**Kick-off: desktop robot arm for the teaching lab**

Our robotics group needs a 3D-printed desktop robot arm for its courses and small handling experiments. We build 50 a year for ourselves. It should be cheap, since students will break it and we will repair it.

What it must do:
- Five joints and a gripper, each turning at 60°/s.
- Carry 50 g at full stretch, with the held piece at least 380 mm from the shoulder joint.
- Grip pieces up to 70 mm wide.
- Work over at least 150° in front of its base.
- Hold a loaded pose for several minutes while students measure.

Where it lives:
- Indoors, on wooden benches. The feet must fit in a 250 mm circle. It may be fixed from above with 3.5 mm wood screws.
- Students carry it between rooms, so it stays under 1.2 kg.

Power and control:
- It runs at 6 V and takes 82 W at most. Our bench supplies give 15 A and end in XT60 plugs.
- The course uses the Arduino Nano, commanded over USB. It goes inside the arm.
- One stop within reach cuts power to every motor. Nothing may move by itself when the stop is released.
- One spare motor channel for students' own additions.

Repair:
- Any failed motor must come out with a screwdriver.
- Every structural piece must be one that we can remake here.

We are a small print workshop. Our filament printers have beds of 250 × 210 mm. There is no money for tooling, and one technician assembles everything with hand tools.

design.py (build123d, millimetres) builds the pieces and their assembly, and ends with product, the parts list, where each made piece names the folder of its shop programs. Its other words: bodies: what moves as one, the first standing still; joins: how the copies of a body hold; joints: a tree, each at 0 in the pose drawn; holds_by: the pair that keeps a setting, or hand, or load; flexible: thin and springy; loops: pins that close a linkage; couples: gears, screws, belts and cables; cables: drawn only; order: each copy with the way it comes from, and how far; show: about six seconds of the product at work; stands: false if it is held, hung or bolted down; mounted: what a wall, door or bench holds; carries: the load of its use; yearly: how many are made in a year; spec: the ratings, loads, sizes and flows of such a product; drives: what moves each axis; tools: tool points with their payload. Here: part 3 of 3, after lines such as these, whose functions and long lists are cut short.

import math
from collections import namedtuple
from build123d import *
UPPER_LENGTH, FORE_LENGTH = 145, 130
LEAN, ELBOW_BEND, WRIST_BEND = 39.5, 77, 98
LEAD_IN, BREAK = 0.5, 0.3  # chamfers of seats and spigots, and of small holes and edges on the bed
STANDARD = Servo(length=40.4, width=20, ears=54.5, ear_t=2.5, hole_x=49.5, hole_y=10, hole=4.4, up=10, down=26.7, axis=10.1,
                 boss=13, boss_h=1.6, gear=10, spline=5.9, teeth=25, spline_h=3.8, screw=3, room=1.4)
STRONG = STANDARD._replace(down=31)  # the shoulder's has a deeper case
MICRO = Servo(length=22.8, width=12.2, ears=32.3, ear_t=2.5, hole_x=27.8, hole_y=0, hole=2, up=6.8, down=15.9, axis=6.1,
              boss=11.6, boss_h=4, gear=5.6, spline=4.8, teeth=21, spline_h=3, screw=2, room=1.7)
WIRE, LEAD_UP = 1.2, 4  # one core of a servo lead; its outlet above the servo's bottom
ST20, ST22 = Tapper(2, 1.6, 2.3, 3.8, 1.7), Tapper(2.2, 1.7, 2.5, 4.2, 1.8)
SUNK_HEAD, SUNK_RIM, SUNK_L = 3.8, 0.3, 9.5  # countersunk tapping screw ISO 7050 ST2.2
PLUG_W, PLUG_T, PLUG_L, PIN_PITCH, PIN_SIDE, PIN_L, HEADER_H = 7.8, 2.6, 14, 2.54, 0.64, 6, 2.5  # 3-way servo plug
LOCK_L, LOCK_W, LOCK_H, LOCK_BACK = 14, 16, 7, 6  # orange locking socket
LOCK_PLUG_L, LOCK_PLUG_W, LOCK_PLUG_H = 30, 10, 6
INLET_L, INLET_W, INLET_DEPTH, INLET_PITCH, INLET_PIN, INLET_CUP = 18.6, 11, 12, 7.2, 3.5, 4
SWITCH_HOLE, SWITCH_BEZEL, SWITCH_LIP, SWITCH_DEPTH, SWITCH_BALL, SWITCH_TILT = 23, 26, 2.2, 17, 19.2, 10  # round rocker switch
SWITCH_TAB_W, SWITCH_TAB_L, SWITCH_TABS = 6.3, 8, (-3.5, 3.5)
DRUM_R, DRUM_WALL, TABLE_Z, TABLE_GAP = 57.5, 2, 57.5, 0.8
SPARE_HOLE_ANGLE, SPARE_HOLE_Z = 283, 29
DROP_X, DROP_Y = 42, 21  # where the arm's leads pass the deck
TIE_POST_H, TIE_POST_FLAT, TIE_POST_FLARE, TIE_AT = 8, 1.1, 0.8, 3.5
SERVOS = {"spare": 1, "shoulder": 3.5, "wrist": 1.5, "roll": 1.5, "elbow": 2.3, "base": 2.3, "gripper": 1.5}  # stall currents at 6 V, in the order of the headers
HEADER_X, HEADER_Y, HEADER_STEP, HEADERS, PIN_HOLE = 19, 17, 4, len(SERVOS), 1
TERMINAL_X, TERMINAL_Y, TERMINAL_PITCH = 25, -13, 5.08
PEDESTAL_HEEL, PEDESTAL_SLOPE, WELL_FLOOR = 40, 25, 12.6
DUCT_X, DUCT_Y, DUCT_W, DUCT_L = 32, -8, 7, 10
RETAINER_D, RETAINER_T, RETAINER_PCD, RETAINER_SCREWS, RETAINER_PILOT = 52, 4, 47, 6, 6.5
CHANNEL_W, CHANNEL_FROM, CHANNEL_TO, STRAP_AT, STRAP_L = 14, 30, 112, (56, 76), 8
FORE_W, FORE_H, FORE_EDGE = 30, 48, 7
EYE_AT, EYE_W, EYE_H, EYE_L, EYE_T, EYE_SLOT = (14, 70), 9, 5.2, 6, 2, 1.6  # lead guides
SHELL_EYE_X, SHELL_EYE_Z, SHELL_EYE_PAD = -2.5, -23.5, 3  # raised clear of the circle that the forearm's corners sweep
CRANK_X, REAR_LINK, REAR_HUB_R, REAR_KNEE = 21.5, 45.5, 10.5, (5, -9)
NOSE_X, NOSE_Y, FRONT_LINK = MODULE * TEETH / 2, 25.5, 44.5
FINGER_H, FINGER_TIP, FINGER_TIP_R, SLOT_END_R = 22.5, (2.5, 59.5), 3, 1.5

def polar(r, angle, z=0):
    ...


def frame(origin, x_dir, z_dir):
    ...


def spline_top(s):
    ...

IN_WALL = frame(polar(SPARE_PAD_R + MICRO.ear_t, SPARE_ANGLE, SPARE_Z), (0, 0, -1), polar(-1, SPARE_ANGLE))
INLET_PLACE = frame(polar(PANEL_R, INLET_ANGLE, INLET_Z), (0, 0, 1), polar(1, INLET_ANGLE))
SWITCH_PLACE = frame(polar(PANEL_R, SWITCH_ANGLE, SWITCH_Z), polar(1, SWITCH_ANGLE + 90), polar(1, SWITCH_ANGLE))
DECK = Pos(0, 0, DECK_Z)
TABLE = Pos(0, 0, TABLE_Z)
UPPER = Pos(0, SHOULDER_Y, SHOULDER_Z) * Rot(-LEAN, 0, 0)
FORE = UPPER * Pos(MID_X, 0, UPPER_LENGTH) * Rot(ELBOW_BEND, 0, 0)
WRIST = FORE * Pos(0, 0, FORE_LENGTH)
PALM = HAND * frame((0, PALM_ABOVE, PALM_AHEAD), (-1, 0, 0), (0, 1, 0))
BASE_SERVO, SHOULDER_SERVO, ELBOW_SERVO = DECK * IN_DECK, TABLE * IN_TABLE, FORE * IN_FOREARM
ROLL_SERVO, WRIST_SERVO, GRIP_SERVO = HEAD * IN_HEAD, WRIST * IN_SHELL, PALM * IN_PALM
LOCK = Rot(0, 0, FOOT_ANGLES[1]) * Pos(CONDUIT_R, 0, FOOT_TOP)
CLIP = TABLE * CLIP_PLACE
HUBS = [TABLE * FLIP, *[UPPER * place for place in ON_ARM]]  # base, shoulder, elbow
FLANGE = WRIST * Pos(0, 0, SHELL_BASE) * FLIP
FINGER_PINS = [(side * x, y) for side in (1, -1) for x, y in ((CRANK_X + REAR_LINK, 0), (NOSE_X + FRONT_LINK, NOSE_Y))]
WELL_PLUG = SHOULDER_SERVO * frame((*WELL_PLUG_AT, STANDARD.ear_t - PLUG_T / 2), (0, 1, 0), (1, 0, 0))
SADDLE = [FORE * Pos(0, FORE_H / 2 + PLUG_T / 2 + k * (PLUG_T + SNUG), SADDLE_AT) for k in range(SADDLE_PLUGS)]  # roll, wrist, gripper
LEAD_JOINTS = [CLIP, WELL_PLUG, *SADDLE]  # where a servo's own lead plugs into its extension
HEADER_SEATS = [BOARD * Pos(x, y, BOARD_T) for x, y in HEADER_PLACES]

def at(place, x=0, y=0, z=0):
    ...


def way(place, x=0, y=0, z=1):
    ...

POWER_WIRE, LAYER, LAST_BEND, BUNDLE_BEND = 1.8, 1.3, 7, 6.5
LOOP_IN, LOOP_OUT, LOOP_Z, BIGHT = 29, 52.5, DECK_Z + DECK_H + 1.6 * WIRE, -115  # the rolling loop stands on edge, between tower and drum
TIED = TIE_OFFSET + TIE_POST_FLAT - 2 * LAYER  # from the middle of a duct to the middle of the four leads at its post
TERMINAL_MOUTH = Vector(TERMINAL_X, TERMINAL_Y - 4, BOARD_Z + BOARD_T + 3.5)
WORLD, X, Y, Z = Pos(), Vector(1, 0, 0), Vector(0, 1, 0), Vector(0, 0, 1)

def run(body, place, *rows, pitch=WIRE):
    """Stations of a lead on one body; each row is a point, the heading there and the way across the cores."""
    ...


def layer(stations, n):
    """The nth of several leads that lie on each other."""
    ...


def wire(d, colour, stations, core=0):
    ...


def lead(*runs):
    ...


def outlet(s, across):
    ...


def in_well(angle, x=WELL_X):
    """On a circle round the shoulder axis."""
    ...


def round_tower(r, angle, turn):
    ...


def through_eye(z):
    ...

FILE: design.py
def into_plug(body, place, across, length=PLUG_L):
    """The cores part, and each ends on its pin."""
    return run(body, place, *[((0, 0, z), -Z, across) for z in (length, PIN_L)], pitch=PIN_PITCH)


def from_socket(body, place, across):
    return run(body, place, *[((0, 0, -z), -Z, across) for z in (PIN_L, PLUG_L)], pitch=PIN_PITCH)


def to_header(name, side=1):
    """The last bend, from +x or -x down into the servo's plug on the board."""
    plug = HEADER_SEATS[list(SERVOS).index(name)] * Pos(0, 0, HEADER_H)
    return run("base", plug, ((LAST_BEND * side, 0, PLUG_L + LAST_BEND - 1), -X * side, Z * side)) + into_plug("base", plug, -X)


def from_inlet(pole):
    return run("base", INLET_PLACE, ((pole * INLET_PITCH / 2, 0, 1 - INLET_DEPTH - INLET_CUP), -Z, X))


def at_switch(tab, heading):
    return run("base", SWITCH_PLACE, ((0, tab, 3 - SWITCH_DEPTH - SWITCH_TAB_L), heading, Z))

# Runs that several leads share, from the wrist down; each leaves slack for its joint's whole range.
# In the drum every lead and wire has a loop, so that the bottom cover can be lowered 50 and unplugged.
PAST_ROLL = (run("wrist", WRIST, ((4, 25.5, -11.5), (-0.6, 0.8, -0.1), (0.8, 0.6, 0)),
                 *[((SHELL_EYE_X, (FORE_H + EYE_H) / 2 + SHELL_EYE_PAD, SHELL_EYE_Z + side * EYE_L / 3), -Z, X) for side in (1, -1)])
             + run("forearm", FORE, ((0, 38, 97), (0.35, 1, 0), X), ((11, 56, 88), -Z, X), ((2, 36, 79), (-0.35, -1, 0), X)) + through_eye(EYE_AT[1]))
PAST_ELBOW = (through_eye(EYE_AT[0]) + run("forearm", FORE, ((14, 46, -16), (0.25, 0.1, -1), X))
              + run("upper arm", UPPER, ((24, 41, UPPER_LENGTH - 25), (-0.2, -0.6, -0.8), X), ((6, 4, CHANNEL_TO - 14), (-0.55, -0.45, -0.7), X),
                    ((-3, 0, STRAP_AT[1] + 4), -Z, X), ((-3, 0, STRAP_AT[0] - 2), -Z, X)))
PAST_SHOULDER = (run("upper arm", UPPER, ((5, 4, 43.5), (0.65, 0.65, -0.4), (0.75, -0.45, 0.5)), ((14, 36, 34), (0.2, 0, -1), X), ((17, 18, 28), (0.1, -1, 0.2), X))
                 + run("turntable", WORLD, ((19.5, 4, 133), (0.1, -0.7, 0.7), (0.9, 0.3, 0.3)), ((24, -7, 141), (0.6, -0.8, 0), (0.7, 0.5, 0.5)),
                       ((32.5, -15, 135), (0.4, -0.55, -0.75), X), in_well(130)))
DOWN_WELL = run("turntable", WORLD, in_well(175), in_well(220), in_well(265, DUCT_X + 1))
# Four leads, tied at both ends, leave the turntable's duct, turn on edge, roll on the deck, and turn flat again to drop into the drum
PAST_BASE = (run("turntable", TABLE, *[((DUCT_X, DUCT_Y + TIED, z), -Z, X) for z in (WELL_FLOOR + 2 * TIE_AT, 0)],
                 ((DUCT_X - 1, DUCT_Y + TIED - BUNDLE_BEND, -BUNDLE_BEND), (-0.3, -1, -0.1), X))
             + run("turntable", WORLD, round_tower(LOOP_IN, -70, -1))
             + run("base", WORLD, round_tower(LOOP_IN, BIGHT, -1),
                   (polar((LOOP_IN + LOOP_OUT) / 2, BIGHT, LOOP_Z) + polar((LOOP_OUT - LOOP_IN) / 2, BIGHT - 90), polar(1, BIGHT), Z),
                   *[round_tower(LOOP_OUT, angle, 1) for angle in (BIGHT, -85, -55, -25)])
             + run("base", DECK, ((DROP_X + 1, DROP_Y + TIED - BUNDLE_BEND, 2 * BUNDLE_BEND), (-0.25, 1, 0), -X),
                   *[((DROP_X, DROP_Y + TIED, z), -Z, -X) for z in (BUNDLE_BEND, 3)], ((DROP_X, DROP_Y + TIED - BUNDLE_BEND, 3 - BUNDLE_BEND), -Y, -X))
             + run("base", WORLD, ((45, -10, 33), -Y, Z), ((38, -22, 33), -X, Z), ((31.5, -14, 33), Y, Z), ((35, 12, 32.5), Y, Z)))

CABLES = [
    *lead(run("base", BASE_SERVO, outlet(STANDARD, Y)),  # base servo
          run("base", WORLD, ((14, 0, 16), Z, Y), ((13, 8, 27), (-0.15, 0.9, 0.35), -Z), ((6, 30, 32), Y, -Z)), to_header("base", -1)),
    *lead(run("base", IN_WALL, outlet(MICRO, Y), ((9.3, 0, -16.1), -Z, Y), ((5, 0, -20.3), -X, Y), ((-1, 0, -19.5), (-1, 0, 0.15), Y),  # wall servo
              ((-7, -5, -17.5), (-0.2, -1, 0.3), -X), ((-8, -8.5, -11), Z, -X)),
          run("base", Rot(0, 0, SPARE_HOLE_ANGLE), ((DRUM_R, 0, SPARE_HOLE_Z), (-1, 0, 0.15), Z)),
          run("base", WORLD, ((-6, -29, 31), Y, Z), ((10, -17, 32), (1, 0.1, 0), Z), ((31, 11, 32), Y, Z)), to_header("spare")),
    *lead(run("turntable", SHOULDER_SERVO, outlet(STRONG, Y), ((14.5, -0.5, -21), (0.1, -0.2, 1), Y), ((15, -9, -5.5), (-0.1, -0.7, 0.7), (0.3, 0.7, 0.7))),  # shoulder servo
          into_plug("turntable", WELL_PLUG, X)),
    *lead(from_socket("turntable", WELL_PLUG, X), layer(PAST_BASE, -1.5), to_header("shoulder")),  # its extension
    *lead(run("forearm", ELBOW_SERVO, outlet(STANDARD, -Y), ((15, 0, -17), (0.5, 0, 0.85), -Y)),  # elbow servo, to its plug on the turntable
          run("upper arm", UPPER, ((39, 42, 133), (-0.6, 0.2, -0.8), -Y), ((29, 18, 120), (-0.45, -0.8, -0.4), Z), ((14.5, -8, 103), (-0.35, -0.7, -0.6), -X),
              ((6.5, -20, 84), -Z, -X), ((6.5, -20.5, 54), -Z, -X), ((10, -10, 45), Y, -X), ((24, 24, 60), (0.2, 0.9, 0.2), -X), ((26, 37, 50), -Z, -X),
              ((15, 12, 44), (-0.45, -0.9, 0.1), Z)),
          into_plug("turntable", CLIP, X)),
    *lead(from_socket("turntable", CLIP, X), run("turntable", CLIP, ((-7, 0, -PLUG_L - 5.5), -X, -Z)),  # its extension
          layer(run("turntable", WORLD, in_well(145)) + DOWN_WELL + PAST_BASE, 1.5), to_header("elbow")),
    *lead(run("forearm", ROLL_SERVO, outlet(MICRO, -Y), ((19, 0, LEAD_UP - MICRO.down), X, -Y)), into_plug("forearm", SADDLE[0], X)),  # roll servo
    *lead(from_socket("forearm", SADDLE[0], X), layer(PAST_ELBOW, 1), layer(PAST_SHOULDER + DOWN_WELL + PAST_BASE, 0.5), to_header("roll")),  # its extension
    *lead(run("wrist", WRIST_SERVO, outlet(MICRO, Y)), run("wrist", WRIST, ((16, 7, -13.5), (-0.5, 0.85, 0), (0.85, 0.5, 0))),  # wrist servo
          layer(PAST_ROLL, 0.5), into_plug("forearm", SADDLE[1], X)),
    *lead(from_socket("forearm", SADDLE[1], X), PAST_ELBOW, layer(PAST_SHOULDER + DOWN_WELL + PAST_BASE, -0.5), to_header("wrist")),  # its extension
    *lead(run("palm", GRIP_SERVO, outlet(MICRO, Y), ((9.8, 0, -16.6), -Z, Y), ((4, 0, -21.3), -X, Y)),  # gripper servo
          run("palm", PALM, ((0, -6, -38), (-0.85, -0.5, 0.1), (-0.5, 0.85, 0)), ((-19, -25, -32), (-0.55, -0.75, 0.35), (-0.8, 0.6, 0))),
          run("wrist", WRIST, ((28.5, -9.5, 2), (-0.25, 0.1, 1), -X), ((20.5, -8.5, 16.5), -X, -Z), ((13.5, -8.5, 11), (-0.45, 0, -0.9), X),
              ((11.5, -8, -3), -Z, X), ((11.5, 0, -9.5), Y, X)),
          layer(PAST_ROLL, -0.5), into_plug("forearm", SADDLE[2], X)),
    *lead(from_socket("forearm", SADDLE[2], X), layer(PAST_ELBOW, -1),  # its first extension, to the locking plug
          run("upper arm", UPPER, ((6, 3.5, 46.5), (0.75, 0.6, -0.25), (0.3, 0, 1)), ((7, 27, 52), (-0.35, 0.9, 0), Z)),
          run("upper arm", WORLD, ((-5.5, 45, 128), (-0.75, 0.1, -0.65), (-0.6, 0.5, 0.7)), ((-24, 49, 115), (-0.87, 0.42, -0.25), Z)),
          run("base", WORLD, ((-58.5, 77, 110), (-0.75, 0.65, -0.1), Z), ((-118, 92, 60), (-0.3, -0.3, -0.9), -X)),
          run("base", LOCK, ((LOCK_BACK + LOCK_PLUG_L + 12, 0, LOCK_H / 2 + 1), -X, Y)), into_plug("base", LOCK * frame((LOCK_BACK, 0, LOCK_H / 2), Y, X), X, LOCK_PLUG_L)),
    *lead(run("base", LOCK, ((1, 0, LOCK_H / 2), -X, Y), ((-15, 0, LOCK_H / 2), -X, Y)),  # its second
          run("base", WORLD, ((-30, 17, 26), (0.9, 0.1, 0.4), -Y), ((-18, 33, 31), Y, -Z), ((-5, 45, 32), X, -Z)), to_header("gripper", -1)),
    wire(POWER_WIRE, "red plastic", from_inlet(1) + at_switch(SWITCH_TABS[1], X)),
    wire(POWER_WIRE, "red plastic", at_switch(SWITCH_TABS[0], -X)
         + run("base", WORLD, ((36.5, -12, 13.5), -Y, X), ((29, -37, 9), (-0.6, -0.8, -0.1), X), ((12, -40, 8), (-0.7, 0.7, 0), Z), ((14, -29, 10), (0.8, 0.55, 0.2), Z),
               (TERMINAL_MOUTH - X * TERMINAL_PITCH / 2, Y, X))),
    wire(POWER_WIRE, "black plastic", from_inlet(-1)
         + run("base", WORLD, ((34.5, -14, 18), -Y, X), ((29, -35, 22), (-0.6, -0.8, 0), Z), ((13, -40, 20), (-0.7, 0.7, -0.2), Z), ((16, -29, 17), (0.85, 0.5, -0.2), Z),
               (TERMINAL_MOUTH + X * TERMINAL_PITCH / 2, Y, X))),
]


def copies(name, *numbers):
    return [f"{name}-{n}" for n in numbers]


def span(name, first, last):
    return copies(name, *range(first, last + 1))


def put(names, toward, travel=30):
    return {"put": [names] if isinstance(names, str) else names, "from": toward, "travel": travel}


def group(name, *steps):
    return {"group": name, "steps": [{"put": [steps[0]]}, *steps[1:]]}


def big_bearing(n):
    return [f"Joint bearing {part}-{n}" for part in ("outer ring", "inner ring", "balls")]


def small_bearing(n):
    return [f"Wrist bearing {part}-{n}" for part in ("outer ring", "inner ring")]


def inner_side(n):
    """What turns with the link at the base, shoulder or elbow."""
    return [f"{name}-{n}" for name in ("Joint hub", "Hub spacer", "Cross horn", "Spline screw", "Joint bearing inner ring")] + span("Joint hub screw", 4 * n - 3, 4 * n)


def outer_side(n):
    """What stays with the housing there."""
    return [f"{name}-{n}" for name in ("Bearing retainer", "Joint bearing outer ring", "Joint bearing balls")] + retainer_screws(n) + span("Ear screw", 4 * n - 3, 4 * n)


def retainer_screws(n):
    return span("Retainer screw", RETAINER_SCREWS * (n - 1) + 1, RETAINER_SCREWS * n)


def seat_bearing(n, link_side, servo_side):
    """Horn and bearing go on the hub, the hub into its housing, and the retainer over them."""
    return [group(f"hub {n}", f"Joint hub-{n}", put(f"Cross horn-{n}", servo_side), put(big_bearing(n), link_side)),
            put(f"@hub {n}", link_side), put(f"Bearing retainer-{n}", link_side), put(retainer_screws(n), link_side), put(f"Hub spacer-{n}", link_side)]


def close_joint(n, joint, link_side, servo_side):
    """The hub is screwed to its link through the servo's window. The servo goes in last, and its spline centres it before its ears are screwed."""
    return [put(span("Joint hub screw", 4 * n - 3, 4 * n), servo_side, 70), put(servo(*DRIVES[joint]), servo_side, 70),
            put(f"Spline screw-{n}", link_side, 90), put(span("Ear screw", 4 * n - 3, 4 * n), servo_side, 50)]


def tied(name):
    return {"put": [name], "in_place": "tied"}


def servo(kind, n):
    return [f"{kind} servo case-{n}", f"{kind} servo output-{n}"]


def printed(name):
    return {"folder": name.lower().replace(" ", "_"), "material": "PETG" if name in WARM else "PLA", "finish": "white plastic"}


def own_thread(length):
    return [{"male": True, "d": ST22.d, "pitch": -0.8, "from": [0, 0, 0], "to": [0, 0, -length]}]


def servo_pieces(name, bought, s, grams, output_grams):
    thread = {"male": False, "d": s.screw, "pitch": 0.5 if s is STANDARD else 0.4, "from": [0, 0, spline_top(s)], "to": [0, 0, spline_top(s) - s.spline_h - 1]}
    return {f"{name} servo case": {"bought": bought, "material": "pa6, glass-filled", "finish": "black plastic", "grams": grams},
            f"{name} servo output": {"bought": bought, "material": "brass", "finish": "brass", "grams": output_grams, "threads": [thread]}}


def hinge(name, on, moves, place, axis, reach=None):
    return {"name": name, "type": "hinge", "on": on, "moves": moves, "at": at(place), "axis": axis, **({"range": reach} if reach else {})}


def drive(joint, kind, n):
    return {"joint": joint, "by": servo(kind, n), "rated": round(STALL[kind] / 3, 2), "peak": STALL[kind], "speed": 60, "brake": False}


UP, DOWN, RIGHT, LEFT = [0, 0, 1], [0, 0, -1], [1, 0, 0], [-1, 0, 0]
ALONG, BACK_ALONG, OVER, UNDER = way(FORE), way(FORE, z=-1), way(PALM), way(PALM, z=-1)
BEHIND = way(FORE, 0, 1, 0)
STALL = {"Standard": 1.8, "Shoulder": 4, "Wrist": 0.54}  # N m at 6 V
DRIVES = {"base": ("Standard", 1), "shoulder": ("Shoulder", 1), "elbow": ("Standard", 2), "roll": ("Wrist", 1), "wrist": ("Wrist", 2), "grip": ("Wrist", 3)}
PAYLOAD, PADS_AHEAD = 0.05, 118  # kg, and where the pads hold a piece 30 wide; at rated torque each presses 2 N, which holds 2.4 times the payload at a friction of 0.3
GRIP_SHUT = 85
BIG_NAME, SMALL_NAME = "thin section bearing 30 x 42 x 7, radial, 2.9 kN", "BEARING 6803"
SWITCH_NAME = "round rocker switch, hole 23, on-off, 16 A 250 V"
MADE = ["Drum", "Bottom cover", "Deck", "Turntable", "Joint hub", "Hub spacer", "Bearing retainer", "Upper arm", "Hub cap", "Forearm", "Roll head", "Roll cap",
        "Roll flange", "Wrist shell", "Wrist sleeve", "Wrist bracket", "Palm frame", "Palm cover", "Crank", "Idler link", "Front link", "Right finger",
        "Left finger", "Finger pin"]
WARM = ["Turntable", "Forearm", "Roll head", "Wrist shell", "Wrist sleeve", "Palm frame"]  # each carries a servo that holds a load for long: PETG

product = {
    "name": "Printed desktop robot arm",
    "yearly": 50,
    "pieces": {
        **{name: printed(name) for name in MADE},
        "Controller board": {"folder": "controller_board", "material": "FR4", "finish": "green plastic"},
        # Each servo holds its load with a third of its stall torque
        **servo_pieces("Standard", "hobby servo standard 60 g, digital, 180 deg, 2 N m", STANDARD, 58.8, 1.2),  # 1.8 at 6 V
        **servo_pieces("Shoulder", "hobby servo standard 60 g, digital, 342:1, 180 deg, 4 N m at 6 V (DS3240)", STANDARD, 58.8, 1.2),
        **servo_pieces("Wrist", "hobby servo micro 20 g, coreless, steel gears, 180 deg, 0.54 N m at 6 V", MICRO, 19.3, 0.7),  # roll, wrist and gripper
        **servo_pieces("Micro", "hobby servo micro 13 g, metal gears, 0.22 N m at 6 V", MICRO, 12.7, 0.7),  # in the drum's wall
        "Cross horn": {"bought": "four-armed horn 26 mm, 25 teeth", "material": "aluminium", "finish": "aluminium", "grams": 1.7},
        "Small disc horn": {"bought": "round horn 19 mm, 21 teeth", "material": "aluminium", "finish": "aluminium", "grams": 1.2},
        "Arm horn": {"bought": "single-arm horn 20 mm, 21 teeth", "material": "pa6", "finish": "black plastic", "grams": 0.3},
        "Joint bearing outer ring": {"bought": BIG_NAME, "material": "bearing steel", "finish": "ground steel", "grams": 12},
        "Joint bearing inner ring": {"bought": BIG_NAME, "material": "bearing steel", "finish": "ground steel", "grams": 10.2},
        "Joint bearing balls": {"bought": BIG_NAME, "material": "steel balls in a brass cage", "finish": "brass", "grams": 2.8},
        "Wrist bearing outer ring": {"bought": SMALL_NAME, "grams": 4.7},
        "Wrist bearing inner ring": {"bought": SMALL_NAME, "grams": 2.8},
        **{name: {"bought": "TAPPING 2.2x6.5"} for name in ("Small horn screw", "Board screw")},
        "Small ear screw": {"bought": "TAPPING 2x8"},
        **{name: {"bought": "TAPPING 2.2x9.5"} for name in ("Cover screw", "Shell screw", "Sleeve screw")},
        "Head screw": {"bought": "TAPPING 2.2x13"},
        "Socket screw": {"bought": "TAPPING 2.9x9.5"},
        **{name: {"bought": "TAPPING 2.9x13"} for name in ("Deck screw", "Bracket screw", "Pivot screw")},
        "Joint hub screw": {"bought": "TAPPING 2.9x16"},
        "Ear screw": {"bought": "TAPPING 3.5x9.5"},
        "Spline screw": {"bought": "ISO7045 M3x5"},
        "Small spline screw": {"bought": "ISO7045 M2x4"},
        "Crank screw": {"bought": "washer-head tapping screw 2.2 x 8", "material": "steel", "finish": "nickel", "grams": 0.6, "threads": own_thread(8)},
        "Retainer screw": {"bought": "countersunk tapping screw ISO 7050 ST2.2 x 9.5", "material": "steel", "finish": "zinc steel", "grams": 0.25,
                           "threads": own_thread(SUNK_L)},
        "Cable tie": {"bought": "cable tie 2.5 x 100, nylon, 80 N", "material": "pa66", "finish": "white plastic", "grams": 0.3, "flexible": True},
        "Servo header": {"bought": "pin header 1x3, 2.54 mm pitch, polarised, 4 A", "material": "pa66", "finish": "white plastic", "grams": 0.3},
        "Servo plug": {"bought": "servo plug 3-way, 2.54 mm pitch, keyed, 3.5 A", "material": "pa66", "finish": "black plastic", "grams": 0.4},
        "Lead socket": {"bought": "servo extension socket 3-way, 2.54 mm pitch, 3 A", "material": "pa66", "finish": "black plastic", "grams": 0.4},
        "Locking socket": {"bought": "locking extension socket 3-way, 2.54 mm pitch, 3 A", "material": "pa66", "finish": "#f06a10 plastic", "grams": 1.2},
        "Locking plug": {"bought": "locking plug 3-way, 2.54 mm pitch, keyed, 3 A", "material": "pa66", "finish": "black plastic", "grams": 1.8},
        "Power socket": {"bought": "XT60E1-M panel socket, 2 pins, keyed, 30 A", "material": "pa6", "finish": "black plastic", "grams": 6.5},
        "Stop switch housing": {"bought": SWITCH_NAME, "material": "pa6", "finish": "black plastic", "grams": 6},
        "Stop switch rocker": {"bought": SWITCH_NAME, "material": "pc", "finish": "red plastic", "grams": 2.5},
    },
    "bodies": {
        "base": ["Drum-1"],
        "turntable": ["Turntable-1", *inner_side(1), "Standard servo output-1", *outer_side(2), "Shoulder servo case-1", "Cable tie-2",
                      *span("Lead socket", 1, 2), *span("Servo plug", 8, 9)],
        "upper arm": ["Upper arm-1", *inner_side(2), *inner_side(3), *span("Hub cap", 1, 2), "Shoulder servo output-1", "Standard servo output-2"],
        "forearm": ["Forearm-1", *outer_side(3), "Standard servo case-2", "Roll head-1", "Roll cap-1", *span("Retainer screw", 19, 22), *span("Head screw", 1, 2),
                    "Wrist servo case-1", *span("Small ear screw", 1, 2), "Wrist bearing outer ring-1", *span("Lead socket", 3, 5), *span("Servo plug", 10, 12)],
        "wrist": ["Wrist shell-1", "Roll flange-1", *span("Shell screw", 1, 2), "Small disc horn-1", *span("Small horn screw", 1, 4), "Wrist servo output-1",
                  "Small spline screw-1", "Wrist bearing inner ring-1", "Wrist sleeve-1", *span("Sleeve screw", 1, 2), "Wrist servo case-2",
                  *span("Small ear screw", 3, 4), "Wrist bearing outer ring-2"],
        "palm": ["Palm frame-1", "Palm cover-1", "Wrist bracket-1", *span("Bracket screw", 1, 2), *span("Pivot screw", 1, 3), "Small disc horn-2",
                 *span("Small horn screw", 5, 8), "Wrist servo output-2", "Small spline screw-2", "Wrist bearing inner ring-2", "Wrist servo case-3",
                 *span("Small ear screw", 7, 8)],
        "crank": ["Crank-1", "Arm horn-1", "Crank screw-1", "Wrist servo output-3", "Small spline screw-3"],
        "right front link": ["Front link-1"],
        "left front link": ["Front link-2"],
        "idler link": ["Idler link-1"],
        "right finger": ["Right finger-1", *span("Finger pin", 1, 2), *span("Pivot screw", 4, 5)],
        "left finger": ["Left finger-1", *span("Finger pin", 3, 4), *span("Pivot screw", 6, 7)],
        "rocker": ["Stop switch rocker-1"],
    },
    "joins": [  # both rings of every bearing are clamped by screws
        *[[cap, "Upper arm-1", "snap"] for cap in span("Hub cap", 1, 2)],
        *[[name, "Controller board-1", "solder"] for name in span("Servo header", 1, HEADERS)],
        *[[f"Servo plug-{n}", f"Servo header-{n}", "press"] for n in range(1, HEADERS + 1)],
        *[[f"Servo plug-{HEADERS + n}", f"Lead socket-{n}", "press"] for n in range(1, len(LEAD_JOINTS) + 1)],
        ["Locking plug-1", "Locking socket-1", "press"],
        # The extensions' sockets are fixed with hot melt, which peels off when a lead is changed
        *[[name, "Turntable-1", "glue"] for name in span("Lead socket", 1, 2)], *[[name, "Forearm-1", "glue"] for name in span("Lead socket", 3, 5)],
        ["Locking socket-1", "Drum-1", "glue"],
        ["Cable tie-1", "Deck-1", "tie"], ["Cable tie-2", "Turntable-1", "tie"],
        ["Stop switch housing-1", "Drum-1", "snap"],
    ],
    "joints": [
        hinge("base", "base", "turntable", TABLE, UP, [-90, 90]),
        hinge("shoulder", "turntable", "upper arm", HUBS[1], RIGHT, [LEAN - 50, LEAN + 90]),  # 50 behind upright to level
        hinge("elbow", "upper arm", "forearm", HUBS[2], RIGHT, [-ELBOW_BEND, 130 - ELBOW_BEND]),  # straight to 130 bent
        hinge("roll", "forearm", "wrist", FLANGE, ALONG, [-90, 90]),
        hinge("wrist", "wrist", "palm", WRIST, RIGHT, [-30 - WRIST_BEND, 120 - WRIST_BEND]),  # 30 up to 120 down
        hinge("grip", "palm", "crank", PALM * Pos(CRANK_X, 0), OVER, [0, GRIP_SHUT]),
        hinge("right knuckle", "palm", "right front link", PALM * Pos(NOSE_X, NOSE_Y), OVER),
        hinge("left knuckle", "palm", "left front link", PALM * Pos(-NOSE_X, NOSE_Y), OVER),
        hinge("idler", "palm", "idler link", PALM * Pos(-CRANK_X, 0), OVER),
        hinge("right finger", "right front link", "right finger", PALM * Pos(FINGER_PINS[1]), OVER),
        hinge("left finger", "left front link", "left finger", PALM * Pos(FINGER_PINS[3]), OVER),
        {**hinge("stop", "base", "rocker", SWITCH_PLACE, way(SWITCH_PLACE, 1, 0, 0), [0, 2 * SWITCH_TILT]),
         "holds_by": ["Stop switch rocker-1", "Stop switch housing-1"]},
    ],
    "loops": [{"between": ["crank", "right finger"], "at": at(PALM, *FINGER_PINS[0]), "axis": OVER},
              {"between": ["idler link", "left finger"], "at": at(PALM, *FINGER_PINS[2]), "axis": OVER}],
    "couples": [{"follows": "left knuckle", "drive": "right knuckle", "ratio": -1, "between": ["Front link-2", "Front link-1"]}],
    "drives": [drive(joint, *unit) for joint, unit in DRIVES.items()],
    "tools": [{"on": "Palm frame-1", "at": at(PALM, 0, PADS_AHEAD, -FINGER_H / 2), "payload_kg": PAYLOAD}],
    "carries": [{"on": ["Right finger-1", "Left finger-1"], "newtons": round(9.81 * PAYLOAD, 1)}],
    # 6 V rail: outside supply of 15 A -> power socket, 30 A -> stop switch, 16 A -> terminal J1, 17 A, over 18 AWG wire -> rail switch Q1 and Q2, 45 A each
    # -> a resettable fuse for each servo, F1 to F7 -> headers J2 to J8.
    # 5 V rail: from J1 through fuse F8, 0.2 A, and regulator U1, 50 mA, for the Arduino Nano, which takes its commands over USB.
    # Each servo has its own driver and potentiometer, and one lead of brown (0 V), red (6 V) and orange (pulse), with its pulse from D2 to D8:
    #   header        J2 wall (a spare)   J3 shoulder   J4 wrist   J5 roll   J6 elbow   J7 base   J8 gripper
    #   holding, A    0                   0.95          0.5        0.45      0.7        0         0.5
    #   fuse holds    0.5                 1.5           0.75       0.75      1.1        1.1       0.75
    #   stall         1                   3.5           1.5        1.5       2.3        2.3       1.5
    # Together they draw 4.5 A lifting the payload at full reach, and 13.6 A if all stall.
    # The stop switch cuts all seven. There are no brakes: the arm then sinks. A3 reads the stop, and the Nano drops its pulses and, by A0, the rail switch.
    # Closing the stop switch again moves nothing: the arm is folded by hand to its parking pose, and a start command wakes the servos there one by one.
    "cables": CABLES,
    "order": [  # the spline screws go in with threadlocker; the tapping screws lock themselves in the plastic
        {"put": ["Drum-1"]},
        put("Power socket-1", way(INLET_PLACE)), put(span("Socket screw", 1, 2), way(INLET_PLACE)),
        put(["Stop switch housing-1", "Stop switch rocker-1"], way(SWITCH_PLACE), 40),
        put(servo("Micro", 1), way(IN_WALL, z=-1)), put(span("Small ear screw", 5, 6), way(IN_WALL, z=-1)),
        put("Locking socket-1", UP),
        put("Deck-1", UP, 60), put(span("Deck screw", 1, 4), UP), *seat_bearing(1, UP, DOWN),
        # Four extension leads are laid on the open deck and tied; their sockets go up the turntable's duct as it is lowered
        tied("Cable tie-1"), put("Turntable-1", UP), *close_joint(1, "base", UP, DOWN), tied("Cable tie-2"),
        *seat_bearing(2, LEFT, RIGHT), put("Upper arm-1", LEFT, 70), *close_joint(2, "shoulder", LEFT, RIGHT),
        group("forearm", "Forearm-1", *seat_bearing(3, LEFT, RIGHT)), put("@forearm", RIGHT), *close_joint(3, "elbow", LEFT, RIGHT),
        put(span("Hub cap", 1, 2), LEFT),
        group("roll flange", "Roll flange-1", put("Roll cap-1", BACK_ALONG), put(small_bearing(1), BACK_ALONG), put("Small disc horn-1", BACK_ALONG),
              put(span("Small horn screw", 1, 4), BACK_ALONG)),
        group("roll head", "Roll head-1", put("@roll flange", ALONG), put(span("Retainer screw", 19, 22), ALONG),
              put(servo("Wrist", 1), BACK_ALONG), put("Small spline screw-1", ALONG), put(span("Small ear screw", 1, 2), BACK_ALONG)),
        put("@roll head", ALONG, 40), put(span("Head screw", 1, 2), ALONG),
        group("hand", "Wrist shell-1", put(small_bearing(2), RIGHT), put("Wrist bracket-1", LEFT), put("Small disc horn-2", RIGHT), put(span("Small horn screw", 5, 8), RIGHT),
              put("Wrist sleeve-1", RIGHT), put(span("Sleeve screw", 1, 2), RIGHT),
              put(servo("Wrist", 2), RIGHT), put("Small spline screw-2", LEFT, 40), put(span("Small ear screw", 3, 4), RIGHT),
              put("Palm frame-1", way(PALM, 0, 1, 0)), put(span("Bracket screw", 1, 2), way(PALM, 0, 1, 0)),
              put(servo("Wrist", 3), UNDER), put(span("Small ear screw", 7, 8), UNDER), put("Arm horn-1", OVER), put("Small spline screw-3", OVER),
              put("Crank-1", OVER), put("Crank screw-1", OVER), put("Front link-1", OVER), put("Front link-2", way(PALM, -1, 0, 0)), put("Idler link-1", OVER),
              put("Palm cover-1", OVER), put(span("Pivot screw", 1, 3), UNDER),
              put(["Right finger-1", "Left finger-1"], UNDER), put(span("Finger pin", 1, 4), OVER), put(span("Pivot screw", 4, 7), UNDER)),
        put("@hand", ALONG), put("Shell screw-1", BEHIND), put("Shell screw-2", way(FORE, 0, -1, 0)),
        put("Lead socket-1", UP), put("Lead socket-2", RIGHT), *[put(name, BEHIND) for name in span("Lead socket", 3, 5)],
        *[put(f"Servo plug-{n}", way(place), PIN_L + LEAD_IN) for n, place in enumerate(LEAD_JOINTS, HEADERS + 1)],
        put("Locking plug-1", way(LOCK, 1, 0, 0)),
        group("board", "Controller board-1", put(span("Servo header", 1, HEADERS), UP)),
        group("bottom", "Bottom cover-1", put("@board", UP), put(span("Board screw", 1, 4), UP), put(span("Servo plug", 1, HEADERS), UP)),
        put("@bottom", DOWN, 40), put(span("Cover screw", 1, 4), DOWN),
    ],
    "show": [
        {"move": {"base": 25, "shoulder": 40, "elbow": 45, "wrist": -45}, "seconds": 1.4},
        {"move": {"grip": 70}, "seconds": 1.2},
        {"move": {"shoulder": 10, "elbow": 20, "wrist": -30, "roll": 60}, "seconds": 1.1},
        {"move": {"base": 85, "roll": 0}, "seconds": 1.1},
        {"move": {"shoulder": 40, "elbow": 45, "wrist": -45}, "seconds": 0.9},
        {"move": {"grip": 0}, "seconds": 1.2},
        {"move": {"base": 0, "shoulder": 0, "elbow": 0, "wrist": 0}, "seconds": 1.5},
    ],
    # Folded, the arm stands by itself. Stretched out it overhangs its feet, so for work it is fixed from above with three 3.5 mm wood screws:
    # the front foot's keyhole slides over the head of one, and the other two go through the rear feet. The fuses under the cover reset themselves.
    "stands": False,
    "mounted": ["Drum-1"],
    "spec": {"grams": 820, "volts": 6, "watts": round(6 * sum(SERVOS.values())),
             "loads": [{"joint": joint, "newton_metres": STALL[kind]} for joint, (kind, _) in DRIVES.items()]},
}
